Subject: Loader for our coal headings, 40 a year

Our mines need a self-propelled loader without a trailing cable, to clear coal and carry roof supports and machine parts. It must be flameproof for methane and coal dust (Group I), with no outer surface above 150 °C. Lamps and controls run on 24 V.

The rated load is 12 t, lifted and carried. At full steering lock, carried low, twice that must not tip the machine. The bucket must hold 3 m³ of coal, heaped, and break out with 150 kN at its edge. At the transfer points it discharges over a 1.8 m side under a 4 m roof. One man must be able to change the bucket for another attachment in the heading.

In travelling order our roads allow 10 m length, 3.0 m width and 2.4 m height. At the pillars it must turn between radii of 2.8 m and 7.2 m. Floors are broken: we need 250 mm of clearance, and all four wheels on the ground with one on a 240 mm step. Loaded gradients reach 1 in 6. The incline trolley takes 30 t, so that is the limit for the empty machine. We want four hours' work between service stops.

The driver needs cover from falling stone, and anyone beside the machine must be able to stop it.

We would call off 40 a year across the group, at no more than €550,000 each. You are a plate fabrication and machine shop without a foundry, and your deburring drum takes nothing longer than 300 mm. Please design for that.

Regards,
Equipment manager, underground transport

# The design

## What the headings ask

Three cases size the machine: 12 t at the boom's longest reach, breakout at relief pressure, and a loaded climb. I assume 25 t empty, so 37 t loaded, or 363 kN. A slope of 1 in 6 takes 60 kN and rolling about 11 kN.

## Turning, tipping and seeing under a low roof

| Choice | Taken | Rejected, at the brief's limits |
|---|---|---|
| Energy | Diesel, 170 kW | Four hours at a third of that power are 227 kWh. Lead cells at 35 Wh/kg weigh 6.5 t, against 1.2 t for the diesel power pack, and with their motors use up the 5 t of margin below 30 t |
| Steering | Centre hinge, 40° each way: outer radius √(5.79² + 2.92²) = 6.5 m | Front wheels turned 40° on the same 3.3 m wheelbase: √(5.19² + 6.22²) = 8.1 m |
| Discharge | Ejector in a level bucket, edge 2.2 m high | Tipping alone: at 33° down the edge drops to 1.1 m |
| Driver | Low, beside the gearbox, eyes at 1.72 to 1.90 m | On the 1.63 m deck a seated driver's eyes are above 2.4 m |
| Starting | Compressed air | A 5 kW electric starter draws over 200 A at 24 V and needs a flameproof battery |

## Frames, hinge and uneven floor

Two 80 mm pins, 995 mm apart, join the frames. The drive shaft passes between them. Each runs in a spherical bearing, so weld distortion doesn't bind it. Only the lower hinge takes thrust.

Two steering cylinders, 100 bore and 55 rod, give 79 kN m at full lock at 21 MPa. Turning the tyres on the spot takes about 0.7 × 363 kN × 0.16 m = 41 kN m, where 0.16 m is the tyre's width / √8.

The rear axle rocks 8° each way in a cradle. Over the 1950 mm track that is a 271 mm step.

Tail weight must cost little length, so it is solid steel: four plates of 220 kg under the radiator, and a bumper of about 840 kg.

## Lifting 12 t and breaking out

At the longest reach the load acts 3.29 m from the boom pivot: 12 t × 9.81 × 3.29 = 387 kN m. Bucket, carrier and arms add about 150. Two 160 mm cylinders give 2 × 422 kN × 0.626 m = 528 kN m, and the tilt cylinder's thrust on the boom adds about 100.

One 250 mm cylinder tilts the bucket through a bellcrank and link. It pushes with its full piston area in breakout: 1227 kN at 25 MPa. On a 100 mm pin in a 100 mm eye that is 123 MPa, too much for bronze, so this linkage has case-hardened bushes. The lift pins see 503 kN / (80 × 100) = 63 MPa on bronze. Counterbalance valves hold lift and tilt if a hose bursts.

## Bucket, ejector and quick change

Two hooks drop over a bar on the carrier from up to 45 mm aside, and guides centre the bucket. Spring-extended pins lock it, and oil withdraws them.

The ejector is two hinged plates. Drawn back, it folds into the bucket's heel. Its scraper travels 862 mm along the floor.

## Pulling away on the gradient

Developing axles and a gearbox for 40 machines a year would not fit the price, so the drive line is bought: engine, converter, four-speed gearbox, and axles with spring-applied brakes. First gear gives 740 N m × 4.2 × 26 / 0.7 m = 115 kN before losses and without converter multiplication. With 20 per cent lost, 92 kN remain for the 71 needed.

## Keeping flame and heat inside

Exhaust passes a water scrubber, a flame arrester and a particulate filter. The scrubber must hold an explosion of 0.8 MPa. Its 20 mm end plates see about 0.35 × 0.8 × 445² / 20² = 139 MPa.

A flameproof alternator supplies 24 V. The gas, temperature and water-level sensors are fed at 12 V through an isolator, apart from the power circuits. Stop buttons in the cab and on both sides of the engine bay, in series, cut the fuel and brake valves; the engine stops and the springs brake. The right one sits in a pocket welded into the fuel tank, and a tube through the tank takes its lead and air lines.

## Plate, bar and tube for 40 machines

Casting patterns would be spread over only 40 sets a year, and the shop has no foundry. Frames, boom and carrier are therefore cut from plate and welded, and critical bores are machined afterwards. Free cut edges are broken 0.4 mm by hand, since most plates are too long for the drum.

| Pieces | Material | Process and what it asks |
|---|---|---|
| Frames, boom, carrier, cab | S355; arm plates S690QL | Laser, plasma or flame cutting, brake; torch-cut holes 3 mm over the part welded in; arm plates welded with preheat |
| Bucket floor, sides, lip, wear strips | Wear steel 450 HB | Cut, welded with preheat |
| Bucket back, ejector plates | S355; back ribs S690QL | Cut, welded; the ribs with preheat |
| Hood, middle cover, grilles, mudguards, counterweight plates | S235 | Cut; mudguards bent |
| Pins | 42CrMo4 | Turned, induction-hardened, ground |
| Bushes | Phosphor bronze; 16MnCr5 in the tilt linkage | Turned; the steel ones hardened and ground |
| Cylinder barrels and rods | S355 | Barrels honed, rods chromed |
| Pistons and glands | Ductile iron | Turned from continuous-cast bar in one chucking |
| Scrubber | Stainless 316 | Cut, welded, lid ground |
| Mudguard skirts | Natural rubber | Laser-cut belting |
| Shutdown board | FR4 | Two-layer board |

Steering and ejector cylinders share piston, gland and cap, so seven cylinders need only three sets of these.

## Lines across the hinge

Eight hoses cross the hinge in a loop to a manifold on the front frame. Boom hoses follow the arms' inner sides and pass within 180 mm of the pivots, which keeps the slack they need small. The electric leads to the cab and the front run along the left main plate in cleats.

## Building and servicing it

1. Weld and machine the frames; press in the bushes.
2. Raise the rear axle in its cradle, then fit steering cylinders, gearbox, engine and radiator.
3. Pin on the front frame with its axle.
4. Fit valves, scrubber, electrics, cab, covers and canopy.
5. Pin on boom, carrier and bucket; fit mudguards and wheels.

For service, a bar locks the hinge and a prop holds the boom. Both are stowed on the mudguards. Keeper plates hold the linkage pins, so these come out with two bolts each.

## Check against the brief

The model below doesn't have two changes yet: a valve that keeps the bucket off the roof, and the scrubber's make-up tank. It can't be released without them.

| Target | Verdict |
|---|---|
| Lift and carry 12 t | Met by calculation at longest reach. At full height the cylinders alone give 378 kN m at 21 MPa, against 357 for the load without bucket and arms; the tilt linkage must help. With the bucket level, its cylinder pushes with about 590 kN, 0.275 m from the boom pivot: 378 + 162 = 540, against 357 + 150 = 507 with bucket and arms. That is only 7% over, on an estimated 150, so full height isn't shown yet: the sum has to be redone with weighed parts and cylinder friction. To be tested |
| Twice the load at full lock | With an estimated 15.5 t on the rear axle at full lock, for a machine of 27 t: 15.5 × 2.91 / 1.66 = 27 t. To be tested |
| 3 m³ heaped | Estimated 3.7 m³; to be measured |
| 150 kN breakout | Estimated 170 kN; to be tested |
| 1.8 m side, 4 m roof | Missed with the bucket rolled back; heights met with it level: edge 2.2 m, top 3.58 m. Rolled fully back at full height, its edge would reach about 4.1 m, so the driver has to level it on the way up. In case he forgets, or rolls it back up there, a valve worked by boom and bellcrank must stop both lift and roll-back short of the roof; where it cuts in has to be worked out. The ejector stops about 240 mm short of the edge, so some coal may stay on the lip; a dip of 10° still leaves the edge at 1.84 m. Emptying is to be tested |
| 10 × 3.0 × 2.4 m | Met: 9.03 × 2.70 × 2.13 m |
| Radii 2.8 and 7.2 m | Met: 3.17 and 6.49 m |
| 250 mm clearance | Met: 297 mm, under the lower hinge pin |
| 240 mm step | Met: 271 mm |
| 1 in 6 loaded | Met by calculation, also if the empty machine weighs 27 t: about 75 kN needed, 92 available. Braking there isn't shown: at 39 t the slope pulls with 63 kN, or 44 kN m at the wheels, and the axle maker's brake torque has to be checked against that before release |
| 30 t empty | Designed for 25 t, but the pieces add up to an estimated 27 t dry; to be weighed |
| Four hours between stops | Missed. Scrubber water lasts an estimated 1.3 h at a third of full load, then the level probe stops the engine |
| One-man attachment change | Locked from the cab, but the four ejector hoses have to be uncoupled by hand. Their 3/8 inch couplings are flat-faced and screwed, so that they join against leftover pressure; to be tested |
| Flameproof, 150 °C | To be tested for certification. Manifold and turbine are water-jacketed; so must the exhaust pipe be, though its jacket isn't drawn |
| 24 V | Met for the supply, lamps and valves; the isolator makes 12 V of it for sensors and display |
| Stop from beside the machine | Met: an outer button on each side of the engine bay, in series with the cab's. With the left one alone, a man on the right would have to go round the machine |
| Cover from falling stone | Canopy fitted; strength to be tested |
| 40 a year at €550,000 | Not costed. Cut plate, the bought drive line and shared cylinder parts serve it, but parts prices and shop hours for 40 a year have to be worked out before release |

Heaped rock at 1.8 t/m³ weighs only about 6.7 t. The 12 t rating is for supports and machine parts; a bucket for 12 t of rock would be far longer and higher. In S355 the bucket's back ribs and the boom's nose would come close to yield at full relief pressure, which is too little margin for parts that hold up 12 t. Ribs and arm plates are therefore cut from S690QL, with about twice the yield strength, at the cost of dearer plate and preheat. Their welds gain nothing in fatigue, so both need strain gauges on the first machine. A make-up tank is the remedy for the scrubber. For the other 2.7 h it must hold about twice the water that the scrubber itself can spare, and its room is still to be found.

design.py (build123d, millimetres) builds the pieces and their assembly, and ends with product, the parts list, where each made piece names the folder of its shop programs. Its other words: bodies: what moves as one, the first standing still; joins: how the copies of a body hold; joints: a tree, each at 0 in the pose drawn; stops: copies that meet at the end of a range; loops: pins that close a linkage; couples: gears, screws, belts and cables; followers: pushed along until they touch; rolls: how it runs on the floor; cables: drawn only; order: each copy with the way it comes from, and how far; show: about six seconds of the product at work; along: threaded on before the wire is fixed; digs: goes into the ground; carries: the load of its use; yearly: how many are made in a year; spec: the ratings, loads, sizes and flows of such a product; drives: what moves each axis; tools: tool points with their payload. Part 1 of 6:

FILE: design.py
"""Flameproof underground loader, 12 t: articulated, four-wheel drive, Z linkage, quick-detach ejector bucket."""

import cmath
import math
from collections import defaultdict, namedtuple

from build123d import *


X, Y, Z = Vector(1, 0, 0), Vector(0, 1, 0), Vector(0, 0, 1)
HANDS = (-1, 1)  # left, right

PAYLOAD = 12000  # the load that the machine lifts and carries on bucket, forks or jib; for loose material the bucket is rated by its volume
EDGE_BREAK = 0.4  # every steel plate's free cut edges are broken so far at the bench, before any coat (ISO 13715); the break isn't drawn

# Wheels and axles
AXLE_X, AXLE_Z = 1650, 700
TYRE_D, TYRE_W, TYRE_FACE, TREAD_BLOCKS = 1400, 450, 1200, 20
RIM_BORE, RIM_SEAT, RIM_LIP = 866, 910, 962
HUB_FACE, DISC_T, DRUM_D = 1030, 25, 476
STUD_CIRCLE, STUDS = 540, 24
PAD_Z, PAD_HALF = 120, 160  # axle pads
PAD_BOLT_Y, PAD_BOLT_X = 430, (40, 130)
NOSE = 430  # axle centre to pinion flange
BEVEL_RATIO, HUB_RATIO = 4.33, 6

# Rear frame
BELLY, DECK, BULK_X, FRAME_T = 345, 1607, 345, 30
REAR_IN = 500
REAR_OUT = REAR_IN + FRAME_T
SKIN_T, SKIN_R, COVER_T = 12, 36, 8
BAY_IN = TYRE_FACE - SKIN_T
ARCH_X, ARCH_Z, ARCH_KNEE, ARCH_END, ARCH_WAIST = 895, 1585, 2190, 2470, 1075
SLING_X, SLING_Y, SLING_H = 1930, REAR_OUT + 10, 75  # the lifting lugs stand close beside the main plates, which take their pull
RISE_X, TAIL_END, TAIL_Z, TANK_Z = 3430, 4130, 465, 950
TAIL_T, TANK_T = 50, 30
TAIL_X = TAIL_END - TAIL_T
BAY_X = ARCH_END + SKIN_T
FILTER_AT, BUTTON_AT, WELL_D = (2910, 612), (3255, 675), 170
SHELL_AT, SHELL_D, FILTER_OUTLET = (FILTER_AT[0], 655), 480, (FILTER_AT[0], 822)
FILTER_DRAIN = (FILTER_AT[0], 438)  # lets the condensate out of the shell's bottom
CONDUIT_AT, CONDUIT_D, CONDUIT_WALL, CONDUIT_Z = (BUTTON_AT[0], -1152), 42.4, 3.2, (746, 970)  # takes an outer stop button's leads and air lines down, beside the scrubber on the left and through the fuel tank on the right
PLUGS = [(3430, 575), (3855, 575), (3165, 435), (3505, 435)]
GRILLE_X, GRILLE_Z, GRILLE_W, GRILLE_H, GRILLE_T = (2520, 3277), 975, 748, 575, 3
GRILLE_LATCHES, GRILLE_SCREWS = [(90, 70), (658, 70)], [(90, 553), (658, 553)]
BUMPER_Z, BUMPER_H, BUMPER_W = 675, 250, 180
DECK_END, HOOD_X, DECK_T = 1270, 2200, 20
DECK_BOLT_X, COVER_BOLT_X, HOOD_BOLT_X = (420, 810, 1200), (1350, 2120), (2320, 3150, 4020)
EDGE_Y, RAIL_W = REAR_IN + FRAME_T / 2, 60
RAIL_Y = BAY_IN - RAIL_W / 2
HATCH_AT, HATCH_L, HATCH_W = (3800, -925), 400, 350
OIL_TANK = [(BULK_X + FRAME_T, REAR_OUT), (BULK_X + FRAME_T, 1030), (545, TYRE_FACE), (880, TYRE_FACE)]
RIB_Z, RIB_W = (556, 1320, 1551), 160  # ribs behind the rear bulkhead, in line with the hinge lugs
WEIGHTS, WEIGHT_T, WEIGHT_Z = 4, 100, (490, 770)  # counterweight under the radiator
SUCTION, RETURN, FUEL, OIL_DRAIN = (800, 1080), (560, 1440), (2620, 480), (700, 385)  # tank ports
SUCTION_D, RETURN_D, OIL_PIPE_WALL, OIL_STUB = 76.1, 48.3, 3.6, 45
COVER_AT, COVER_D, GASKET_T = (680, 760), 300, 2  # the oil tank's cleaning cover

# Exhaust scrubber: a stainless tank that hangs by its top in the left bay and holds an explosion of 8 bar
SCRUBBER_X, SCRUBBER_Y, SCRUBBER_Z, SCRUBBER_T, SCRUBBER_END_T = (3190, 4010), (-1085, -545), 490, 15, 20
SCRUBBER_TOP_T, SCRUBBER_BOLTS = 29.5, [(x, y) for x in (3160, 4040) for y in (-600, -820, -1040)]
SCRUBBER_DECK = TANK_Z + SCRUBBER_TOP_T
BAFFLE_X, SCRUBBER_DRAIN = (3460, 3720), (3330, 530)
DIP_AT, DIP_D, DIP_L = (3880, -690), 88.9, 490
ELBOW_R, ELBOW_WALL, TAIL_PIPE_AT = 114, 3, (-570, 1250)  # EN 10253 elbow DN 80

# Axle rocking
ROCK = 8
CRADLE_X, CRADLE_T, CRADLE_HALF = 250, 40, 475
CRADLE_FOOT_W, CRADLE_FOOT_H, TIE_T = 80, 100, 20
TRUNNION_D, TRUNNION_PLAY, TRUNNION_BORE, BLOCK_BORE, TRUNNION_PRESS, GREASE_ANGLE = 220, 0.6, 170, 240, 0.16, -45
BLOCK_X, BLOCK_T, BEAM_Z, BEAM_T = 296.5, 60, 960, 80
BLOCK_BOLT_Y, BLOCK_CLAMPS = (-165, -99, -33, 33, 99, 165), [(-135, 165), (135, 165), (0, -148)]  # its bolts; the holes that hold it on the mill
ROCK_PAD_W = 50
ROCK_STOP_Z = AXLE_Z + PAD_Z / math.cos(math.radians(ROCK)) + (REAR_IN + ROCK_PAD_W) * math.tan(math.radians(ROCK))

# Centre hinge and steering
STEER = 40
HINGE_Z, LUG_T, TONGUE_T = (455, 1450), 50, 60
HOUSING_D, HOUSING_RIM, HOUSING_FLANGE = 170, 250, 10
HINGE_GAP, THRUST_D, THRUST_T = 118, 150, 8.5  # between the bosses; the lower hinge takes the thrust on bronze washers and the upper one floats
HOUSING_BOLTS = [(x, hand * y) for hand in HANDS for x, y in ((-55, 92), (0, 107), (55, 92))]
TONGUE_CLAMPS = [(115, 0), (-150, -110), (-150, 110)]  # hold it on the mill
BALL_BORE, BALL_D, BALL_INNER, BALL_OUTER = 80, 120, 55, 45  # ISO 12240 spherical plain bearing GE 80
STEER_BASE, STEER_EYE = (1040, 385), (-200, 350)
STOP_Y, STOP_ROOT, STOP_Z, STOP_T = (460, 530), 380, (545, 620), 40
LOCK_BAR_AT, LOCK_BAR_W, LOCK_BAR_T = (240, 478), 130, 30  # the service lock bar lies between the stops' two layers and holds twice the steering's 247 kN
LOCK_BOLT_D, LOCK_BOLT_L, LOCK_BOLT_HOLE = 36, 150, 39

# Pins: a boss in each plate, a bronze bush between them, a keeper in the pin's slot
PLATE_T = 25
PIN_D, BUSH_D, EYE_W, PIN_PLAY, PRESS, SMALL_PRESS = 80, 95, 100, 0.1, 0.12, 0.09
BOSS_D, BOSS_FLANGE_D, BOSS_FLANGE = 130, 190, 15
SLEEVE_D, SLEEVE_L = 150, 200
LONG, SHORT = 282, 182  # over the two plates of a fork
TILT_PIN_D, TILT_BUSH_D, TILT_BOSS_D, TILT_FLANGE_D = 100, 115, 150, 210  # the tilt cylinder bears 1230 kN and the link 1070, on hardened bushes
CRANK_PIN_D, CRANK_BUSH_D, CRANK_BOSS_D, CRANK_FLANGE_D, CRANK_SLEEVE_D = 140, 160, 180, 250, 210  # the bellcrank's pivot bears their sum, 2240 kN
CRANK_T, CRANK_LUG_T, CRANK_SPAN = 40, 50, 302
SMALL_PIN_D, SMALL_BUSH_D, SMALL_EYE_W, SMALL = 50, 60, 60, 112
KEEPER_T = 12
KEEPER_BOLTS, SMALL_KEEPER_BOLTS, TILT_KEEPER_BOLTS, CRANK_KEEPER_BOLTS = ([(x, -y), (x, y)] for x, y in ((68, 35), (50, 22), (78, 35), (98, 35)))
FIT_UP, TORCH_FIT = 0.2, 3  # a hole's size over the boss, tube or bar that is welded into it: drilled or laser-cut; plasma-cut
BOSS_HOLE, TILT_BOSS_HOLE, PLUG_PLAY = BOSS_D + TORCH_FIT, TILT_BOSS_D + TORCH_FIT, 2

# Front frame and linkage
ARM_Y, FRONT_BELLY = 460, 371
TOWER_IN, TOWER_OUT = ARM_Y - LONG / 2, ARM_Y + LONG / 2
FRONT_X = -BULK_X - FRAME_T
TOWER_TOP, TOWER_DECK, BEARING_X = 1562, 1130, -575
BOOM_PIVOT = (-515, 1380)
LIFT_BASE, LIFT_EYE, TILT_BASE = (-700, 600), (-1720, 1330), (-820, 1420)
CRANK_PIVOT, CRANK_TOP, CRANK_FOOT = (-2185, 1205), (-2315, 1680), (-2035, 550)
TUBE_AT, TUBE_D, TORQUE_D, TUBE_BORE, ARM_KNEE_R = (-1830, 1140), 220, 200, 120, 160  # the boom's cross tube, the carrier's torque tube
TUBE_HALF = ARM_Y + SHORT / 2 + 10
TUBE_RIB_T, TUBE_RIB_W, TUBE_RIB_END = 50, 150, 25  # the rib behind the cross tube: its width in the middle and at its ends
CRANK_LUG_R, CRANK_LUG_RISE = 160, 18
ARM_T = 40  # the arms' side plates
ARM_CROWN, ARM_FLANGE_T = [(-560, 1505), (-1480, 1672, 900), (-1975, 1545, 700)], 15
ARM_NOSE, ARM_BOLT_ANGLES = (-2330, 1295, 400), (100, 110)  # its nose
LIFT_RANGE, REST_T, ROLL_PAD_T = (-4, 50), 40, 15
PROP_L, PROP_W, PROP_H, PROP_T = 600, 120, 110, 10  # the boom's service prop, ISO 10533
PROP_BAR_W, PROP_BAR_T, PROP_NOSE = 96, 20, 120  # its bar, and how far that stands out of the channel
MUDGUARD = [(-1890, 1505), (-1245, 1505), (-800, 1045), (-800, 490)]
MUDGUARD_Y, MUDGUARD_T, VALANCE_T = 1150, 8, 10
MUDGUARD_BOLTS = [(-1120, 1270), (-970, 1115), (-875, 900), (-875, 720)]
SKIRT_BOLTS = [(x, 1468) for x in (-1865, -1690, -1590, -1410)]
GUARD_T, GUARD_TOP, GUARD_BOLTS = 20, 1785, [(-780, 1480), (-780, 1380), (-960, 1440)]
LAMP_X, LAMP_Y, LAMP_Z = -1080, 716, 1670
LAMP_WAY, POST_WAY = (-494, 1130, 45), 60

# Bucket and carrier: u runs forward along the floor from the heel, v up from it
HEEL, ROLLED_BACK, BUCKET_HALF, BUCKET_T = (-3010, 375), 36, 1260, 20
BUCKET_IN = BUCKET_HALF - PLATE_T
LIP_U, LIP_END, LIP_T = 1480, 1915, 40
BUCKET_BACK = [(0, BUCKET_T), (0, 900), (200, 1215), (420, 1215)]
SPILL_U, SPILL_H, SPILL_GAP = 362, 100, 10  # the spill plate stands on the roof, as high as the side plates, and ends clear of the hinge pads' threads
BACK_RIB_U, BACK_RIB_FULL, BACK_RIB_ANKLE, BACK_RIB_TOE = 200, 520, (60, 52, 70), 40  # the back ribs' front edge; the height below which it falls back, to a round corner; the top of their toe
STRIPS, STRIP_PITCH, STRIP_U = 9, 285, (100, 820)
HEEL_LUG_AT, LIFTING_HOLE = (-37, 111), (236, 1285)
HEEL_LUG_BOLTS = [(x, y) for x in (-48, 48) for y in (-48, 48)]
PAD_BOLTS = [(345, 1300), (400, 1245), (290, 1235)]
SIDE_CUTTER, SIDE_CUTTER_T = [(1422, 45), (1700, 45), (1405, 325)], 10
CARRIER_PIVOT, CARRIER_EYE, TORQUE_AT = (-205, 230), (-355, 570), (-142, 630)
FACE_V, CARRIER_HALF = (80, 690), 620
BAR_AT, BAR_D, HOOK_T, HOOK_Y, BACK_RIB_T = (-70, 800), 80, 80, 190, 60  # each hook bears 250 kN at breakout
GATHER, GUIDE_V, GUIDE_T = 45, (380, 620), 40  # the hooks catch the bar this far aside, and guides then centre the bucket on the carrier's face
LOCK_U, LOCK_Y, LOCK_D, LOCK_STROKE, EAR_T = -85, 215, 40, 60, 25
LOCK_V, GUIDE_BORE = FACE_V[0] + 150, 41

# Ejector
EJECTOR_HINGE, UPPER_L, LOWER_L, EJECTOR_T = (350, 1130), 1050, 660, 15
EJECTOR_LEAN, EJECT = 12, 56  # drawn back, its knee lies in the bucket's heel and its lower plate on the floor
KNUCKLE_D, KNUCKLE_WALL, KNUCKLE_L, KNUCKLE_PITCH, ROD_D = 75, 10, 491, 493.5, 50  # the knuckles are of cold-drawn tube, 5 over their rod, for the bow that the welding leaves
EJECTOR_HALF, ROD_HALF = 1228, BUCKET_IN - 3
EJECTOR_BASE, EJECTOR_EYE, EJECTOR_Y = (150, 940), (850, 90), 420  # on the bucket; along and behind the upper plate; from the middle
EJECTOR_RIB_Y = (EJECTOR_Y - 260, EJECTOR_Y + 125, 950)  # the inner ribs leave room for the rod eyes' pins to go in

# Cylinders
Port = namedtuple("Port", "name hole bore body height thread pitch tapped drilled")
SMALL_PORT, LARGE_PORT = Port("Port", 14, 9, 30, 26, 20, 1.5, 18, 22), Port("Large port", 22, 17, 40, 30, 27, 2, 20, 25)
Size = namedtuple("Size", "bore outside rod foot cap piston gland head thread pitch stud cord port")
SIZE_100 = Size(100, 120, 55, 65, 25, 60, 60, 20, 106, 2, 40, 2.5, SMALL_PORT)
SIZE_160 = Size(160, 190, 90, 110, 40, 80, 90, 30, 168, 3, 64, 5, LARGE_PORT)
SIZE_250 = Size(250, 300, 120, 150, 50, 80, 90, 30, 258, 3, 90, 5, LARGE_PORT)
Ram = namedtuple("Ram", "name size closed stroke spare", defaults=[(0, 0)])  # spare: what the boom's stops leave unused of each end of the stroke
LIFT_RAM, TILT_RAM = Ram("Lift", SIZE_160, 1197, 588, (5, 0)), Ram("Tilt", SIZE_250, 1147, 375, (0, 4.15))
STEER_RAM, EJECTOR_RAM = Ram("Steering", SIZE_100, 963, 480), Ram("Ejector", SIZE_100, 626, 248)
WORKING_BAR, RELIEF_BAR, LITRES = 210, 250, {LIFT_RAM: 100, TILT_RAM: 180, STEER_RAM: 38, EJECTOR_RAM: 30}  # a minute, to each
SPIGOT, VALVE_H = 16, 50
CORD, CORD_DEPTH, CORD_ROOM = 5, 4, 6  # the gland's O-ring, its groove's depth and its room there
BACKUP_T = 1.5  # a back-up ring on the O-ring's dry side closes the gap between gland and barrel
SEAL_DEPTH, SEAL_W = 5, 8  # section of the piston and rod seals

# Drive line
GEARBOX_X, GEARBOX_DROP, GEARBOX_FRONT, GEARBOX_REAR, GEAR_RATIO = 760, 430, 320, 290, 4.2
ENGINE_X, ENGINE_Z, CONVERTER_RISE, CONVERTER_NOSE = 2640, 880, 250, 410
JOINT_X, YOKE_L = 330, 110
FLANGE_D, FLANGE_T, FLANGE_CIRCLE, FLANGE_ANGLE = 150, 15, 130, 55  # ISO 8667 flange 150; its cross serrations are left off
MOUNT_Y, MOUNT_Z, MOUNT_H, FOOT_T = 400, 825, 55, 25
GEARBOX_FEET, ENGINE_FEET = (-160, 140), (60, 830)
FAN_Z = 1180
RADIATOR_BOLTS = [(hand * 420, z) for hand in HANDS for z in (-300, 300)]

# Cab
CAB_Y, CAB_X, CAB_END, CAB_SILL, CAB_SHOULDER, PILLAR_TOP = -1400, 245, 892, 1515, 1577, 1890
PILLAR_T = 20
CAB_IN, CAB_FLOOR = CAB_Y + PILLAR_T, BELLY + 20
DOOR_POST, DOOR_POST_W = (120, -785), 60
DOOR = [(85, -825), (115, -1185), (238, -1327)]
DOOR_T, DOOR_R, DOOR_Z, DOOR_AXIS, DOOR_HINGE_Z, DOOR_SWING = 8, 20, 375, (62, -820), (660, 1050), 85
DOOR_BOLT_Z, DROP = (460, 630, 830, 1030), 30
CAB_BOLTS = [(x, z) for x in (440, 820) for z in (720, 1000, 1280)]
PLATFORM_X, PLATFORM_Z, PLATFORM_T = 335, 645, 15  # puts the driver's eyes at 1715 to 1895, between deck and canopy
CONSOLE_Z, CONSOLE_Y, CAB_WAYS = 1340, -790, [(640, 1225, 170), (615, 720, 60)]
SWITCH_Z, SWITCH_IN, DETENT_RUN, DETENT_DROP = 1200, 38, 100, 2.5  # the door's switch, from its free edge; its hold-open detent, from its hinged edge
ROOF_Z, ROOF_T, ROOF_R, ROOF_FLAT, ROOF_IN, ROOF_FALL = 2115, 15, 45, (230, 850), -20, (10, 6)
ROOF_FRONT, ROOF_REAR = 60, 1480
POST_X, POST_Y, POST_W, POST_FOOT_T = (440, 675), -130, 100, 12
POST_BOLTS = [(x, y) for x in (-75, 75) for y in (-75, 75)]
HEIGHT_BOLTS, SLIDER_BOLTS = [(x, 1941) for x in (445, 555, 665)], [(x, z) for x in (330, 730) for z in (1600, 1810)]
CAB_LAMP_Z = (1800, 1915)
LEAD, LEAD_Y, LANES = 7, 14 - REAR_IN, range(1510, 1600, 15)  # two cores of 1.5 mm2, side by side along the left main plate

# Flameproof control box
BOX_W, BOX_WALL, BOX_H, BOX_BASE, BOX_FLANGE, BOX_LID = 250, 12, 130, 20, 24, 19
BOX_BOLTS = [(x, y) for x in (-145, 0, 145) for y in (-145, 0, 145) if x or y]
GLANDS = [(x, z) for x in (-70, 0, 70) for z in (30, 65, 100)]
BOARD_L, BOARD_W, BOARD_T, BOARD_LIFT = 160, 120, 1.6, 15
BOARD_Y, BOARD_HOLES = -45, [(x, y) for x in (-74, 74) for y in (-54, 54)]
SOCKETS, SOCKET_Y = [*range(-62, 37, 14), 55], 52

NIPPLE, GREASE_D = 14, 6
PITCH = {3: 0.5, 8: 1.25, 10: 1.5, 12: 1.75, 14: 1.5, 16: 2, 20: 2.5, 24: 3}
CLEAR = {8: 9, 10: 11, 12: 13.5, 16: 17.5, 20: 22, 24: 26}
HEXAGON = {8: (13, 5.3), 10: (16, 6.4), 12: (18, 7.5), 16: (24, 10), 20: (30, 12.5), 24: (36, 15)}  # ISO 4017


# ---------------------------------------------------------------- Frames of reference

def at(point, z=Z, x=None):
    """A place whose z axis points along z."""
    return Plane(origin=point, z_dir=z, x_dir=x).location


def side(y, t):
    """For a plate drawn in x and z that fills y to y + t."""
    return at((0, y + t, 0), -Y, X)


def both(y, t):
    return [side(-y - t, t), side(y, t)]


def across(x):
    """For a plate drawn in y and z that starts at x."""
    return at((x, 0, 0), X, Y)


def level(z):
    return Pos(0, 0, z)


def mirrored(z, t):
    """For a level plate drawn on the right: turned over for the left, and as drawn."""
    return [at((0, 0, z + t), -Z, X), level(z)]


def fork(y, span, t=PLATE_T):
    """The two plates of a fork about y, the one further from the middle first."""
    return [side(y + hand * (span - t) / 2 - t / 2, t) for hand in ((1, -1) if y > 0 else (-1, 1))]


def axis_of(place, axis=Z):
    return (place * Pos(axis)).position - place.position


def toward(angle, length=1):
    return Vector(length * math.cos(math.radians(angle)), length * math.sin(math.radians(angle)))


def ring_of(count, circle, start=0):
    return [tuple(toward(start + 360 * k / count, circle / 2))[:2] for k in range(count)]


def on(place, spots, z=0):
    return [place * Pos(x, y, z) for x, y in spots]


BUCKET = Pos(HEEL[0], 0, HEEL[1]) * Rot(0, ROLLED_BACK, 0) * Rot(0, 0, 180)


def in_bucket(u, v, y=0):
    return (BUCKET * Pos(u, -y, v)).position


def bucket_side(y, t):
    """For a plate drawn in u and v that fills y to y + t."""
    return BUCKET * side(-y - t, t)


def bucket_both(y, t):
    return [bucket_side(-y - t, t), bucket_side(y, t)]


def bucket_span(start, end):
    """For a plate as wide as the bucket whose underside runs from start to end."""
    return BUCKET * at((start[0], 0, start[1]), Vector(start[1] - end[1], 0, end[0] - start[0]), Vector(end[0] - start[0], 0, end[1] - start[1]))


def flat(point):
    return point.X, point.Z


def xyz(spot, y=0):
    return Vector(spot[0], y, spot[1])


BOOM_TIP, LINK_EYE = flat(in_bucket(*CARRIER_PIVOT)), flat(in_bucket(*CARRIER_EYE))
LINK_L = math.dist(CRANK_FOOT, LINK_EYE)
ARM_TOP = [*ARM_CROWN, ARM_NOSE, flat(in_bucket(-275, 480))]
KNEE = tuple(Vector(EJECTOR_HINGE) + toward(-90 - EJECTOR_LEAN, UPPER_L))[:2]
SCRAPER_V = BUCKET_T + ROD_D / 2
SCRAPER = (KNEE[0] + math.sqrt(LOWER_L**2 - (KNEE[1] - SCRAPER_V) ** 2), SCRAPER_V)
UPPER, LOWER = bucket_span(EJECTOR_HINGE, KNEE), bucket_span(KNEE, SCRAPER)
REAR_AXLE, FRONT_AXLE = Pos(AXLE_X, 0, AXLE_Z), Pos(-AXLE_X, 0, AXLE_Z) * Rot(0, 0, 180)
GEARBOX, ENGINE, COOLER = Pos(GEARBOX_X, 0, AXLE_Z), Pos(ENGINE_X, 0, ENGINE_Z), Pos(TAIL_X, 0, FAN_Z)
DOOR_RUN = (Vector(DOOR[2]) - Vector(DOOR[1])).normalized()
DOOR_OUT = DOOR_RUN.cross(Z)
DOOR_BOLT = at(Vector(DOOR[1]) + DOOR_RUN * 85 - DOOR_OUT * DOOR_T, Z, -DOOR_OUT)
DOOR_SCREWS = [at((DOOR_BOLT * Pos(-DOOR_T, 0, z)).position, DOOR_OUT) for z in DOOR_BOLT_Z]
DOOR_FRONT = (Vector(DOOR[1]) - Vector(DOOR[0])).normalized()
DOOR_EDGE = at(Vector(DOOR[2]) - DOOR_OUT * (DOOR_T + SKIN_T), DOOR_OUT, DOOR_RUN)  # behind the shut door's free edge: x toward the jamb, y up
DETENT = at(Vector(DOOR[0]) + DOOR_FRONT * DETENT_RUN - DOOR_FRONT.cross(Z) * (DOOR_T + 18) + Z * CAB_FLOOR, Z, DOOR_FRONT.cross(Z))
SLOPE = (xyz(MUDGUARD[2]) - xyz(MUDGUARD[1])).normalized()

Unit = namedtuple("Unit", "places feet bolt")
UNIT_FOOT = 12


def ears(pitch):
    return [(-pitch / 2, 0), (pitch / 2, 0)]


def corners(length, width):
    return [(x, y) for x in (-length / 2, length / 2) for y in (-width / 2, width / 2)]


UNITS = {
    "Work lamp": Unit([*(at((LAMP_X, hand * LAMP_Y, LAMP_Z), -X, Z) for hand in HANDS), *(at((POST_X[0] - POST_W / 2 - SKIN_T, POST_Y, z), -X, Y) for z in CAB_LAMP_Z),
                       *(at((TAIL_END, hand * 1110, 1470), X, Z) for hand in HANDS)], ears(150), 10),
    "Tail lamp": Unit([at((TAIL_END, hand * 1110, 1060), X, Z) for hand in HANDS], ears(150), 10),
    "Pump": Unit([ENGINE * at((-310, hand * 200, 0), -X, Z) for hand in HANDS], ears(181), 16),  # SAE C, two bolts
    "Air starter": Unit([ENGINE * at((120, 240, -150), X, Z)], ears(170), 12),
    "Compressor": Unit([ENGINE * at((920, 260, 190), -X, Z)], ears(210), 12),
    "Alternator": Unit([ENGINE * at((920, -260, 190), -X, Z)], ears(210), 12),
    "Intake arrester": Unit([ENGINE * at((400, 260, 430), Y, X)], ears(240), 12),
    "Exhaust arrester": Unit([Pos(3330, -670, SCRUBBER_DECK)], corners(200, 200), 12),
    "Air filter": Unit([Pos(3890, 700, TANK_Z)], corners(240, 240), 12),
    "Air receiver": Unit([Pos(3115, 860, TANK_Z)], corners(700, 480), 12),
    "Fire bottle": Unit([Pos(x, -970, SCRUBBER_DECK) * Rot(0, 0, 90) for x in (3360, 3580)], ears(250), 12),
    "Filler": Unit([Pos(*HATCH_AT, SCRUBBER_DECK)], ears(150), 10),
    "Filler breather": Unit([Pos(3900, 1000, TANK_Z), Pos(660, 980, DECK)], ears(150), 10),
    "Main valve": Unit([at((1700, REAR_IN, 1330), -Y, X)], corners(500, 200), 12),
    "Accumulator": Unit([at((1750, -REAR_IN, z), Y, X) for z in (1190, 1400)], ears(560), 12),
    "Brake valve": Unit([at((1250, -REAR_IN, 1400), Y, Z)], ears(160), 10),
    "Manifold": Unit([at((BEARING_X, 0, 990), X, Y)], ears(400), 12),
    "Centre bearing": Unit([at((BEARING_X, 0, AXLE_Z), X, Y)], corners(150, 150), 16),
    "Methane sensor": Unit([Pos(220, -60, HINGE_Z[1] + LONG / 2) * Rot(0, 0, 90)], ears(190), 10),
    "Seat": Unit([Pos(570, -1090, PLATFORM_Z)], corners(400, 380), 12),
    "Pedal": Unit([Pos(x, -740, PLATFORM_Z) for x in (500, 730)], ears(120), 10),
    "Joystick": Unit([Pos(x, -745, CONSOLE_Z) for x in (470, 790)], ears(110), 10),
    "Twin lever": Unit([Pos(470, -665, CONSOLE_Z)], ears(110), 10),
    "Park valve": Unit([Pos(630, -665, CONSOLE_Z)], ears(100), 8),
    "Fire knob": Unit([Pos(790, -665, CONSOLE_Z)], ears(100), 8),
    "Display": Unit([Pos(590, -590, CONSOLE_Z)], ears(230), 10),
    "Stop button": Unit([Pos(630, -745, CONSOLE_Z), *(at((BUTTON_AT[0], hand * (BAY_IN - 70), BUTTON_AT[1]), hand * Y, X) for hand in HANDS)], ears(100), 8),
    "Start button": Unit([Pos(805, -590, CONSOLE_Z)], ears(100), 8),
    "Door switch": Unit([DOOR_EDGE * at((-SWITCH_IN, SWITCH_Z, 0), -Z, Y)], ears(80), 8),
    "Cable cleat": Unit([at((x, -REAR_IN, 1480), Y, X) for x in (1000, 1415, 2120)], ears(36), 8),
    "Lock cylinder": Unit([BUCKET * at((-PLATE_T, -hand * LOCK_Y, LOCK_V), -X, Z) for hand in HANDS], corners(100, 110), 12),
    "Lock bar": Unit([at(xyz(MUDGUARD[1], -1050) + SLOPE * 320, SLOPE.cross(Y), SLOPE)], ears(300), 24),
    "Boom prop": Unit([at(xyz(MUDGUARD[1], TOWER_OUT + MUDGUARD_Y - 1050) + SLOPE * 320, SLOPE.cross(Y), SLOPE)], ears(300), 24),
    "Box base": Unit([Pos(2700, -900, TANK_Z)], corners(370, 200), 12),
    "Isolator": Unit([Pos(3030, -930, TANK_Z)], corners(120, 240), 12),
}
BOX = UNITS["Box base"].places[0]
PROBES = [Pos(3240, -860, SCRUBBER_DECK), Pos(3590, -640, SCRUBBER_DECK)]  # exhaust temperature, water level
COOLANT_PROBE = ENGINE * Pos(950, -40, 520)
MOUNTS = [Vector(x + foot, hand * MOUNT_Y, MOUNT_Z) for hand in HANDS for x, feet in ((GEARBOX_X, GEARBOX_FEET), (ENGINE_X, ENGINE_FEET)) for foot in feet]
FLANGE_BOLTS = [spot for hand in HANDS for spot in ring_of(2, FLANGE_CIRCLE, hand * FLANGE_ANGLE)]


def feet(name, *which):
    """The bolt holes of a unit's copies, on the face that it stands on."""
    unit = UNITS[name]
    return [spot for k, place in enumerate(unit.places) if not which or k in which for spot in on(place, unit.feet)]


def seen(host, places, d):
    """Holes of diameter d in the plate at host, under these places."""
    return [(*tuple((host.inverse() * place).position)[:2], d) for place in places]


def tapped_for(host, name, *which):
    return seen(host, feet(name, *which), UNITS[name].bolt)


def sized(spots, d):
    return [(x, y, d) for x, y in spots]


def resting(spot, d):
    """The torch-cut hole for a tube or bar that is welded in: it lies on the hole's bottom, and has its play above it."""
    hole = round(d + TORCH_FIT)
    return spot[0], spot[1] + (hole - d - FIT_UP) / 2, hole


# ---------------------------------------------------------------- Features

Round = namedtuple("Round", "x y r")  # an outline passes round this centre; a negative radius makes a hollow


def outline(points):
    """The face inside corners (x, y), filleted corners (x, y, r) and Rounds."""
    centres = [complex(p[0], p[1]) for p in points]
    turn = math.copysign(1, sum((a.conjugate() * b).imag for a, b in zip(centres, centres[1:] + centres[:1])) or 1)
    radii = [turn * p.r if isinstance(p, Round) else 0 for p in points]
    ways = []
    for k in range(len(points)):
        run = centres[(k + 1) % len(points)] - centres[k]
        ways.append(cmath.rect(1, cmath.phase(run) + math.asin((radii[k] - radii[(k + 1) % len(points)]) / abs(run))))
    bends = []
    for k, (point, centre, r) in enumerate(zip(points, centres, radii)):
        come, go = ways[k - 1], ways[k]
        angle = cmath.phase(go / come)
        if r:
            angle = math.copysign((angle * math.copysign(1, r)) % math.tau, r)
        elif len(point) > 2:
            r = math.copysign(point[2], angle)
            centre += come * r * (1j - math.tan(angle / 2))
        bends.append([centre - 1j * r * come * cmath.rect(1, angle * share) for share in ((0, 0.5, 1) if r else (0,))])
    edges = []
    for bend, following in zip(bends, bends[1:] + bends[:1]):
        spots = [(p.real, p.imag) for p in (*bend, following[0])]
        if len(bend) > 1:
            edges.append(Edge.make_three_point_arc(*spots[:3]))
        edges.append(Edge.make_line(*spots[-2:]))
    face = Face(Wire(edges))
    return face if face.normal_at().Z > 0 else -face


def beside(path, gap):
    """The line that runs gap to the left of a path, with the radii that go with it."""
    points = [complex(p[0], p[1]) for p in path]
    ways = [(b - a) / abs(b - a) for a, b in zip(points, points[1:])]
    line = []
    for corner, point, come, go in zip(path, points, ways[:1] + ways, ways + ways[-1:]):
        spot = point + 2j * gap / (come + go).conjugate()
        line.append((spot.real, spot.imag, *(r - gap * math.copysign(1, (go / come).imag) for r in corner[2:])))
    return line


def bent(path, t, r):
    """A path with the radii of a sheet that lies t to its left and is bent to r inside."""
    turns = [(Vector(b[:2]) - Vector(a[:2])).cross(Vector(c[:2]) - Vector(b[:2])).Z for a, b, c in zip(path, path[1:], path[2:])]
    return [path[0], *(p if len(p) > 2 else (*p, r + abs(t) * (turn * t > 0)) for p, turn in zip(path[1:], turns)), path[-1]]


def strip(path, t, r=0):
    """The section of a bent sheet."""
    face = bent(path, t, r)
    return outline(face + beside(face, t)[::-1])


def box(x0, x1, y0, y1, r=0):
    return [(x, y, r) if r else (x, y) for x, y in ((x0, y0), (x1, y0), (x1, y1), (x0, y1))]


def slot(x0, x1, y, width):
    return [Round(x0 + width / 2, y, width / 2), Round(x1 - width / 2, y, width / 2)]


def disc(d):
    return Face(Wire.make_circle(d / 2))


def blank(edge, t, holes=(), windows=()):
    """Sketches a plate with its holes and windows, and extrudes it."""
    with BuildSketch() as sketch:
        add(edge if isinstance(edge, Face) else outline(edge))
        for d in sorted({hole[2] for hole in holes}):
            with Locations(*(hole[:2] for hole in holes if hole[2] == d)):
                Circle(d / 2, mode=Mode.SUBTRACT)
        if windows:
            add([outline(window) for window in windows], mode=Mode.SUBTRACT)
    extrude(sketch.sketch, amount=t, dir=Z)


def spun(profile, place=Location(), mode=Mode.ADD):
    """Revolves corners (diameter, z), or (diameter, z, chamfer), about the z axis of a place."""
    points, section = [Vector(p[0] / 2, p[1]) for p in profile], []
    for k, (corner, point) in enumerate(zip(profile, points)):
        neighbours = points[k - 1], points[(k + 1) % len(points)]
        section += [point + (other - point).normalized() * corner[2] for other in neighbours] if len(corner) > 2 else [point]
    face = place * Plane.XZ.location * outline([(p.X, p.Y) for p in section])
    revolve(face, Axis(place.position, axis_of(place)), mode=mode)


def drill(places, d, depth):
    """Holes that go in against the z axis of each place."""
    with Locations(*places):
        Cylinder(d / 2, depth, align=(Align.CENTER, Align.CENTER, Align.MAX), mode=Mode.SUBTRACT)


def tap(places, d, depth):
    """Blind tapped holes, drilled three pitches past the thread."""
    drill(places, d, depth)
    drill(places, d - PITCH[d], depth + 3 * PITCH[d])


def block(x0, x1, y0, y1, z0, z1, r=0, mode=Mode.ADD):
    extrude(Pos(0, 0, z0) * outline(box(x0, x1, y0, y1, r)), amount=z1 - z0, dir=Z, mode=mode)


def rod(start, end, d, mode=Mode.ADD):
    run = Vector(end) - Vector(start)
    extrude(at(start, run) * disc(d), amount=run.length, dir=run.normalized(), mode=mode)


def prism(edge, place, length, mode=Mode.ADD):
    extrude(place * (edge if isinstance(edge, Face) else outline(edge)), amount=length, dir=axis_of(place), mode=mode)


def hollow_section(width, height, wall, length):
    blank(box(-width / 2, width / 2, -height / 2, height / 2, 2 * wall), length, windows=[box(wall - width / 2, width / 2 - wall, wall - height / 2, height / 2 - wall, wall)])


def pipe(d, wall, length):
    blank(disc(d), length, [(0, 0, d - 2 * wall)])


def hexagon(across_flats, start=0):
    return ring_of(6, across_flats / math.cos(math.pi / 6), start)


ALONG_X, ALONG_Y = at((0, 0, 0), X, Y), at((0, 0, 0), Y, X)


# ---------------------------------------------------------------- Rear frame

ROCK_NOTCH = ROCK_STOP_Z + FRAME_T
BELLY_LINE = [(RISE_X, BELLY), (TAIL_X, TAIL_Z)]
SUMP_LINE, TANK_LINE = [(2060, BELLY), *BELLY_LINE], [(BAY_X, BELLY), *BELLY_LINE]
ARCH_LINE = [(ARCH_X, ARCH_Z), (ARCH_KNEE, ARCH_Z), (ARCH_END, ARCH_WAIST), (ARCH_END, BELLY)]


def rear_side(holes):
    """A main plate of the rear frame: full height to the wheel arch's end, tank height beside the engine.."""
    edge = [(BULK_X + FRAME_T, BELLY), (AXLE_X - 220, BELLY), (AXLE_X - 190, ROCK_NOTCH, 50), (AXLE_X + 190, ROCK_NOTCH, 50), (AXLE_X + 220, BELLY),
            *BELLY_LINE, (TAIL_X, TANK_Z), (BAY_X + 60, TANK_Z, 50), (BAY_X, DECK), (BULK_X + FRAME_T, DECK)]
    with BuildPart() as plate:
        blank(edge, FRAME_T, holes)
        tap([at((x, DECK, FRAME_T / 2), Y) for x in DECK_BOLT_X + COVER_BOLT_X], 12, 26)
    return plate.part


def make_left_side():
    host = side(0, 0)
    gas = [*sized([FILTER_AT, FILTER_OUTLET], 80), (*FILTER_DRAIN, 24), (*SCRUBBER_DRAIN, 70)]
    return rear_side([*sized(CAB_BOLTS, 16), *gas, *CAB_WAYS, *(hole for unit in ("Accumulator", "Brake valve", "Cable cleat") for hole in tapped_for(host, unit))])


def make_right_side():
    return rear_side([*tapped_for(side(0, 0), "Main valve"), resting(SUCTION, SUCTION_D), resting(RETURN, RETURN_D), (*FUEL, SMALL_PORT.hole)])


def make_rear_bulkhead():
    rams = [box(*sorted((hand * 150, hand * 480)), 380, 530, 40) for hand in HANDS]
    with BuildPart() as plate:
        blank(box(-REAR_OUT, REAR_OUT, 305, DECK), FRAME_T, [(0, AXLE_Z, 180)], [*rams, box(-420, 440, 860, 1280, 80)])
    return plate.part


def make_bulkhead_rib():
    with BuildPart() as plate:
        blank(box(BULK_X + FRAME_T, BULK_X + FRAME_T + RIB_W, -REAR_IN, REAR_IN), FRAME_T, [(POST_X[0], POST_Y, POST_WAY)])
    return plate.part


def make_counterweight():
    with BuildPart() as plate:
        blank(box(-REAR_IN, REAR_IN, *WEIGHT_Z), WEIGHT_T)
    return plate.part


def make_hinge_lug():
    with BuildPart() as plate:
        blank([Round(0, 0, 140), (BULK_X, -330), (BULK_X, 330)], LUG_T, [(0, 0, BOSS_HOLE), *tapped_for(level(0), "Methane sensor")])
    return plate.part


def make_front_belly_plate():
    with BuildPart() as plate:
        blank(box(BULK_X + FRAME_T, 1190, -REAR_IN, REAR_IN), 20, [(GEARBOX_X, 0, 160), *((STEER_BASE[0], hand * STEER_BASE[1], 70) for hand in HANDS)])
    return plate.part


def make_engine_belly_plate():
    with BuildPart() as plate:
        extrude(strip(SUMP_LINE, SKIN_T, SKIN_R), amount=2 * REAR_IN)
        drill([at((3150, BELLY + SKIN_T, REAR_IN), Y)], 160, SKIN_T)  # under the sump plug
    return plate.part


def make_cross_beam():
    with BuildPart() as plate:
        blank(box(-100, 100, -REAR_IN, REAR_IN), BEAM_T, [(0, y, CLEAR[24]) for y in BLOCK_BOLT_Y])
    return plate.part


def make_rocking_stop():
    with BuildPart() as plate:
        blank(box(-100, 100, REAR_IN, REAR_IN + ROCK_PAD_W), FRAME_T)
    return plate.part


def make_mount_bracket():
    with BuildPart() as plate:
        blank([(-75, REAR_IN - MOUNT_Y), (-75, -60, 40), (75, -60, 40), (75, REAR_IN - MOUNT_Y)], FRAME_T, [(0, 0, 16)])
    return plate.part


def small_lug(root):
    """One cheek of a fork for a 50 pin, drawn about the pin, with its keeper toward +x."""
    with BuildPart() as plate:
        blank([Round(0, 0, 55), *root], PLATE_T, [(0, 0, SMALL_PIN_D), *sized(SMALL_KEEPER_BOLTS, 12)])
    return plate.part


def make_steering_base_lug():
    """Its root runs out along the main plate, beside the cylinder.."""
    reach = REAR_IN - STEER_BASE[1]
    half = [(reach - 50, -55, 45), (reach - 10, -150), (reach, -150)]
    return small_lug([*half, *((x, -y, *rest) for x, y, *rest in half[::-1])])


def make_steering_eye_lug():
    reach = BULK_X + STEER_EYE[0]
    return small_lug([(reach, -90), (reach, 90)])


def make_steering_stop():
    """Its face leans by half the steering angle, so that the two frames' stops meet flat."""
    lean = math.tan(math.radians(STEER / 2))
    with BuildPart() as plate:
        blank([(BULK_X, STOP_ROOT), (BULK_X, STOP_Y[1]), *((y * lean, y) for y in STOP_Y[::-1])], STOP_T, [(*LOCK_BAR_AT, LOCK_BOLT_HOLE)])
    return plate.part


def make_wheel_arch():
    with BuildPart() as plate:
        extrude(strip(ARCH_LINE, SKIN_T, SKIN_R), amount=BAY_IN - REAR_OUT)
    return plate.part


def make_lifting_lug():
    with BuildPart() as plate:
        blank([(-230, 0), (230, 0), (230, SLING_H - 30), Round(0, SLING_H, 50), (-230, SLING_H - 30)], PLATE_T, [(0, SLING_H, 45)])
    return plate.part


def make_tank_floor():
    with BuildPart() as plate:
        extrude(strip(TANK_LINE, SKIN_T, SKIN_R), amount=BAY_IN - REAR_OUT)
    return plate.part


def tank_top(edge, holes, bolts, t=TANK_T):
    with BuildPart() as plate:
        blank(edge, t, holes)
        for x, y, d in bolts:
            tap([Pos(x, y, t)], d, 18)
    return plate.part


def make_bay_shelf():
    """Carries the control box, and the scrubber, which drops through its notch.."""
    (front, rear), outer = (x + 8 * hand for x, hand in zip(SCRUBBER_X, HANDS)), SCRUBBER_Y[0] - 8
    edge = [(BAY_X, -BAY_IN), (TAIL_X, -BAY_IN), (TAIL_X, -REAR_OUT), (rear, -REAR_OUT), (rear, outer, 10), (front, outer, 10), (front, -REAR_OUT), (BAY_X, -REAR_OUT)]
    return tank_top(edge, [resting(CONDUIT_AT, CONDUIT_D)], [*tapped_for(level(0), "Box base"), *tapped_for(level(0), "Isolator"), *sized(SCRUBBER_BOLTS, 16)])


FILLER_HOLE = 70


def make_scrubber_top():
    """Ground flat: arrester and filler lie on it with flame paths of 25 and more.."""
    host = level(0)
    bolts = [*tapped_for(host, "Exhaust arrester"), *tapped_for(host, "Fire bottle"), *tapped_for(host, "Filler", 0)]
    holes = [resting(DIP_AT, DIP_D), (*HATCH_AT, FILLER_HOLE), *seen(host, UNITS["Exhaust arrester"].places, 100), *seen(host, PROBES, 16), *sized(SCRUBBER_BOLTS, CLEAR[16])]
    return tank_top(box(SCRUBBER_X[0] - 55, SCRUBBER_X[1] + 55, SCRUBBER_Y[0] - 40, SCRUBBER_Y[1] + 40, 20), holes, bolts, SCRUBBER_TOP_T)


SCRUBBER_FLOOR = SCRUBBER_Z + SCRUBBER_T


def make_scrubber_floor():
    with BuildPart() as plate:
        blank(box(*SCRUBBER_X, *SCRUBBER_Y), SCRUBBER_T)
    return plate.part


def make_scrubber_end():
    with BuildPart() as plate:
        blank(box(*SCRUBBER_Y, SCRUBBER_FLOOR, TANK_Z), SCRUBBER_END_T)
    return plate.part


def scrubber_wall(holes):
    with BuildPart() as plate:
        blank(box(SCRUBBER_X[0] + SCRUBBER_END_T, SCRUBBER_X[1] - SCRUBBER_END_T, SCRUBBER_FLOOR, TANK_Z), SCRUBBER_T, holes)
    return plate.part


def make_scrubber_side():
    return scrubber_wall([])


def make_scrubber_back():
    return scrubber_wall([(*SCRUBBER_DRAIN, 24)])


def make_scrubber_baffle():
    """Stays the walls. The two have their windows on opposite sides, so that the gas winds between them and sheds its water.."""
    half = (SCRUBBER_Y[1] - SCRUBBER_Y[0]) / 2 - SCRUBBER_T
    with BuildPart() as plate:
        blank(box(-half, half, SCRUBBER_FLOOR, TANK_Z), SKIN_T, [(0, SCRUBBER_FLOOR + 35, 50)], [box(half - 220, half - 40, TANK_Z - 150, TANK_Z - 40, 20)])
    return plate.part


def make_fuel_tank_top():
    host = level(0)
    bolts = [*tapped_for(host, "Air filter"), *tapped_for(host, "Air receiver"), *tapped_for(host, "Filler breather", 0)]
    holes = [resting((CONDUIT_AT[0], -CONDUIT_AT[1]), CONDUIT_D), *seen(host, UNITS["Filler breather"].places[:1], FILLER_HOLE)]
    return tank_top(box(BAY_X, TAIL_X, REAR_OUT, BAY_IN), holes, bolts)


def make_dip_pipe():
    with BuildPart() as tube:
        pipe(DIP_D, 5, DIP_L)
    return tube.part


def make_tail_pipe():
    """Lets the exhaust out beside the radiator's air, which thins it.."""
    with BuildPart() as tube:
        pipe(DIP_D, 5, TAIL_T + 50)
    return tube.part


def make_filter_shell():
    with BuildPart() as tube:
        pipe(SHELL_D, 10, BAY_IN - REAR_OUT)
    return tube.part


def make_filter_spigot():
    with BuildPart() as tube:
        pipe(140, 8, 60)
    return tube.part


FILTER_LID_BOLTS = ring_of(6, 318, 30)


def bay_side(holes):
    """The outer wall of the engine bay, with the strip that edges the wheel arch."""
    edge = [(ARCH_X, DECK), (ARCH_X, ARCH_Z - 12), (ARCH_KNEE, ARCH_Z - 20), (ARCH_END, ARCH_WAIST), (ARCH_END, BELLY), (RISE_X, BELLY), (TAIL_END, TAIL_Z - 5), (TAIL_END, DECK, 30)]
    windows = [box(x + 25, x + GRILLE_W - 25, GRILLE_Z + 100, GRILLE_Z + GRILLE_H - 45, 20) for x in GRILLE_X]
    screws = [(x + u, GRILLE_Z + v, 10) for x in GRILLE_X for u, v in GRILLE_LATCHES + GRILLE_SCREWS]
    with BuildPart() as plate:
        blank(edge, SKIN_T, [*screws, *sized(PLUGS, 24), *holes], windows)
    return plate.part


def make_left_bay_side():
    return bay_side([(*FILTER_AT, 284), (*BUTTON_AT, 152), *((FILTER_AT[0] + x, FILTER_AT[1] + z, 8) for x, z in FILTER_LID_BOLTS)])


def make_right_bay_side():
    return bay_side([(*BUTTON_AT, 152)])


def make_filter_ring():
    with BuildPart() as plate:
        blank(disc(436), SKIN_T, [(0, 0, 356)])
    return plate.part


def make_filter_lid():
    with BuildPart() as plate:
        blank(disc(340), COVER_T, sized(FILTER_LID_BOLTS, CLEAR[8]))
    return plate.part


def make_button_well():
    with BuildPart() as tube:
        pipe(WELL_D, 8, 70)
        drill([at((0, -WELL_D / 2, CONDUIT_AT[1] + BAY_IN), -Y)], CONDUIT_D + 0.1, 20)
    return tube.part

def make_button_plate():
    with BuildPart() as plate:
        blank(disc(185), 20)
        tap([at((x, y, 0), -Z) for x, y in UNITS["Stop button"].feet], 8, 11)
    return plate.part


def make_conduit():
    with BuildPart() as tube:
        pipe(CONDUIT_D, CONDUIT_WALL, CONDUIT_Z[1] - CONDUIT_Z[0])
    return tube.part


def make_tail_plate():
    host = across(0)
    louvres = [slot(*sorted((hand * 25, hand * 380)), z, 62) for hand in HANDS for z in range(844, 1540, 112)]
    lamps = [*tapped_for(host, "Work lamp", 4, 5), *tapped_for(host, "Tail lamp"), *seen(host, UNITS["Work lamp"].places[4:] + UNITS["Tail lamp"].places, 30)]
    with BuildPart() as plate:
        blank(box(-BAY_IN, BAY_IN, TAIL_Z - 8, DECK), TAIL_T, [*lamps, resting(TAIL_PIPE_AT, DIP_D), *((y, FAN_Z + z, CLEAR[12]) for y, z in RADIATOR_BOLTS)], louvres)
    return plate.part


def make_bumper():
    with BuildPart() as bar:
        blank(box(-BUMPER_W / 2, BUMPER_W / 2, -BUMPER_H / 2, BUMPER_H / 2, 2 * SKIN_T), 2 * TYRE_FACE)
    return bar.part


def make_tow_lug():
    with BuildPart() as plate:
        blank([(0, -100), (150, -100, 45), (150, 100, 45), (0, 100)], PLATE_T, [(80, 0, 60)])
    return plate.part


def make_hood_rail():
    with BuildPart() as plate:
        blank(box(HOOD_X + 40, TAIL_X, -RAIL_W / 2, RAIL_W / 2), 20, [(x, 0, 12) for x in HOOD_BOLT_X])
    return plate.part


def make_oil_tank_wall():
    with BuildPart() as plate:
        extrude(strip(OIL_TANK, -SKIN_T, SKIN_R), amount=DECK - BELLY - 2 * SKIN_T)
    return plate.part


def make_oil_tank_back():
    with BuildPart() as plate:
        blank(box(REAR_OUT, TYRE_FACE, BELLY + SKIN_T, DECK - SKIN_T), SKIN_T, [(*OIL_DRAIN, 24)])
    return plate.part


def oil_tank_end(holes):
    with BuildPart() as plate:
        blank([*OIL_TANK[:3], (CAB_END, TYRE_FACE), (CAB_END, REAR_OUT)], SKIN_T, holes)
    return plate.part


def make_oil_tank_floor():
    return oil_tank_end([])


TANK_COVER_BOLTS = ring_of(8, COVER_D - 30, 22.5)


def make_oil_tank_top():
    cover = [(*COVER_AT, COVER_D - 60), *seen(level(0), on(Pos(*COVER_AT), TANK_COVER_BOLTS), 10)]
    return oil_tank_end([*tapped_for(level(0), "Filler breather", 1), *seen(level(0), UNITS["Filler breather"].places[1:], FILLER_HOLE), *cover])


def make_tank_cover():
    with BuildPart() as plate:
        blank(disc(COVER_D), COVER_T, sized(TANK_COVER_BOLTS, CLEAR[10]))
    return plate.part


def make_oil_baffle():
    """Between return and suction."""
    with BuildPart() as plate:
        blank(box(REAR_OUT, 1080, BELLY + SKIN_T, 1150), COVER_T)
    return plate.part


def drop_path(port, y, z):
    """From the hose's stub inside the frame, through the main plate, and down below the oil."""
    return [xyz(port, REAR_IN - OIL_STUB), xyz(port, y), Vector(port[0], y, z)]


SUCTION_PATH, SUCTION_R, RETURN_PATH, RETURN_R = drop_path(SUCTION, 760, 430), 190, drop_path(RETURN, 700, 600), 120


def bent_pipe(corners, d, radius):
    with BuildPart() as tube:
        with BuildLine() as path:
            FilletPolyline(*corners, radius=radius)
        with BuildSketch(Plane(corners[0], z_dir=corners[1] - corners[0])) as section:
            Circle(d / 2)
            Circle(d / 2 - OIL_PIPE_WALL, mode=Mode.SUBTRACT)
        sweep(section.sketch, path=path.wire())
    return tube.part


def make_suction_pipe():
    return bent_pipe(SUCTION_PATH, SUCTION_D, SUCTION_R)


def make_return_pipe():
    return bent_pipe(RETURN_PATH, RETURN_D, RETURN_R)


# ---------------------------------------------------------------- Covers

DECK_BOLTS, COVER_BOLTS = ([(x, hand * EDGE_Y) for hand in HANDS for x in row] for row in (DECK_BOLT_X, COVER_BOLT_X))
HOOD_BOLTS = [(x, hand * RAIL_Y) for hand in HANDS for x in HOOD_BOLT_X]
HATCH_BOLTS = [(HATCH_AT[0] + x, HATCH_AT[1] + y) for x, y in ears(HATCH_L - 70)]
POST_FEET = [(x + u, POST_Y + v) for x in POST_X for u, v in POST_BOLTS]


def make_deck():
    with BuildPart() as plate:
        blank(box(BULK_X, DECK_END, -REAR_OUT, REAR_OUT, 10), DECK_T, [*sized(DECK_BOLTS, CLEAR[12]), *sized(POST_FEET, 16), (POST_X[0], POST_Y, POST_WAY)], [slot(1050, 1190, 0, 40)])
    return plate.part


def make_middle_cover():
    with BuildPart() as plate:
        blank(box(DECK_END + 5, HOOD_X - 5, -REAR_OUT, REAR_OUT, 10), COVER_T, sized(COVER_BOLTS, CLEAR[12]), [slot(1660, 1800, y, 35) for y in (-350, 350)])
    return plate.part


def make_hood():
    vents = [slot(2700, 3400, y, 30) for y in range(-240, 241, 80)]
    with BuildPart() as plate:
        blank(box(HOOD_X, TAIL_X + TAIL_T / 2, -TYRE_FACE, TYRE_FACE, 10), COVER_T, [*sized(HOOD_BOLTS, CLEAR[12]), *sized(HATCH_BOLTS, 8), (*HATCH_AT, 240)], vents)
    return plate.part


def make_hatch():
    with BuildPart() as plate:
        blank(box(-HATCH_L / 2, HATCH_L / 2, -HATCH_W / 2, HATCH_W / 2, 30), PLATE_T, sized(ears(HATCH_L - 70), CLEAR[8]))
    return plate.part


def make_grille():
    width = (GRILLE_W - 80) / 3
    slots = [slot(45 + k * width, 35 + (k + 1) * width, z, 8) for k in range(3) for z in range(115, 520, 25)]
    with BuildPart() as plate:
        blank(box(0, GRILLE_W, 0, GRILLE_H, 8), GRILLE_T, sized(GRILLE_LATCHES + GRILLE_SCREWS, CLEAR[10]), slots)
    return plate.part


# ---------------------------------------------------------------- Axle cradle

def make_cradle_plate():
    top = PAD_Z + CRADLE_T
    with BuildPart() as plate:
        blank([(-CRADLE_HALF, top + 20), (-CRADLE_HALF, 40), Round(0, 0, 180), (CRADLE_HALF, 40), (CRADLE_HALF, top + 20)], CRADLE_T, [resting((0, 0), TRUNNION_D - TRUNNION_PLAY)])
    return plate.part


CRADLE_FOOT = [(5, PAD_Z), (PAD_HALF + 10, PAD_Z), (PAD_HALF + 10, PAD_Z - 5), (PAD_HALF + 25, 40), (CRADLE_X, 40), (CRADLE_X, PAD_Z + 60), (CRADLE_X - 35, PAD_Z + 60), (PAD_HALF, PAD_Z + CRADLE_FOOT_H), (5, PAD_Z + CRADLE_FOOT_H)]


def make_cradle_foot():
    with BuildPart() as plate:
        blank(CRADLE_FOOT, CRADLE_FOOT_W)
        drill([at((x, PAD_Z + CRADLE_FOOT_H, CRADLE_FOOT_W / 2), Y) for x in PAD_BOLT_X], CLEAR[24], CRADLE_FOOT_H)
    return plate.part


def make_cradle_tie():
    """Joins the two halves, under the axle's bolts."""
    with BuildPart() as plate:
        blank(box(-PAD_HALF, PAD_HALF, -35, 35), TIE_T, [(hand * x, 0, CLEAR[24]) for hand in HANDS for x in PAD_BOLT_X])
    return plate.part


def make_trunnion():
    length = BLOCK_X + BLOCK_T + 3 - CRADLE_X
    with BuildPart() as part:
        spun([(TRUNNION_BORE, 0, 1), (TRUNNION_D - TRUNNION_PLAY, 0, 1), (TRUNNION_D - TRUNNION_PLAY, length, 2), (TRUNNION_BORE, length, 1)])
    return part.part


BLOCK_R = 175
BLOCK_NIPPLE = at(toward(GREASE_ANGLE, BLOCK_R) + Z * BLOCK_T / 2, toward(GREASE_ANGLE), Z)


BLOCK_TOP, BLOCK_HALF = BEAM_Z - AXLE_Z, 200


def block_outline(top):
    return [(-BLOCK_HALF, top), (-BLOCK_HALF, BLOCK_TOP - 10), Round(0, 0, BLOCK_R), (BLOCK_HALF, BLOCK_TOP - 10), (BLOCK_HALF, top)]
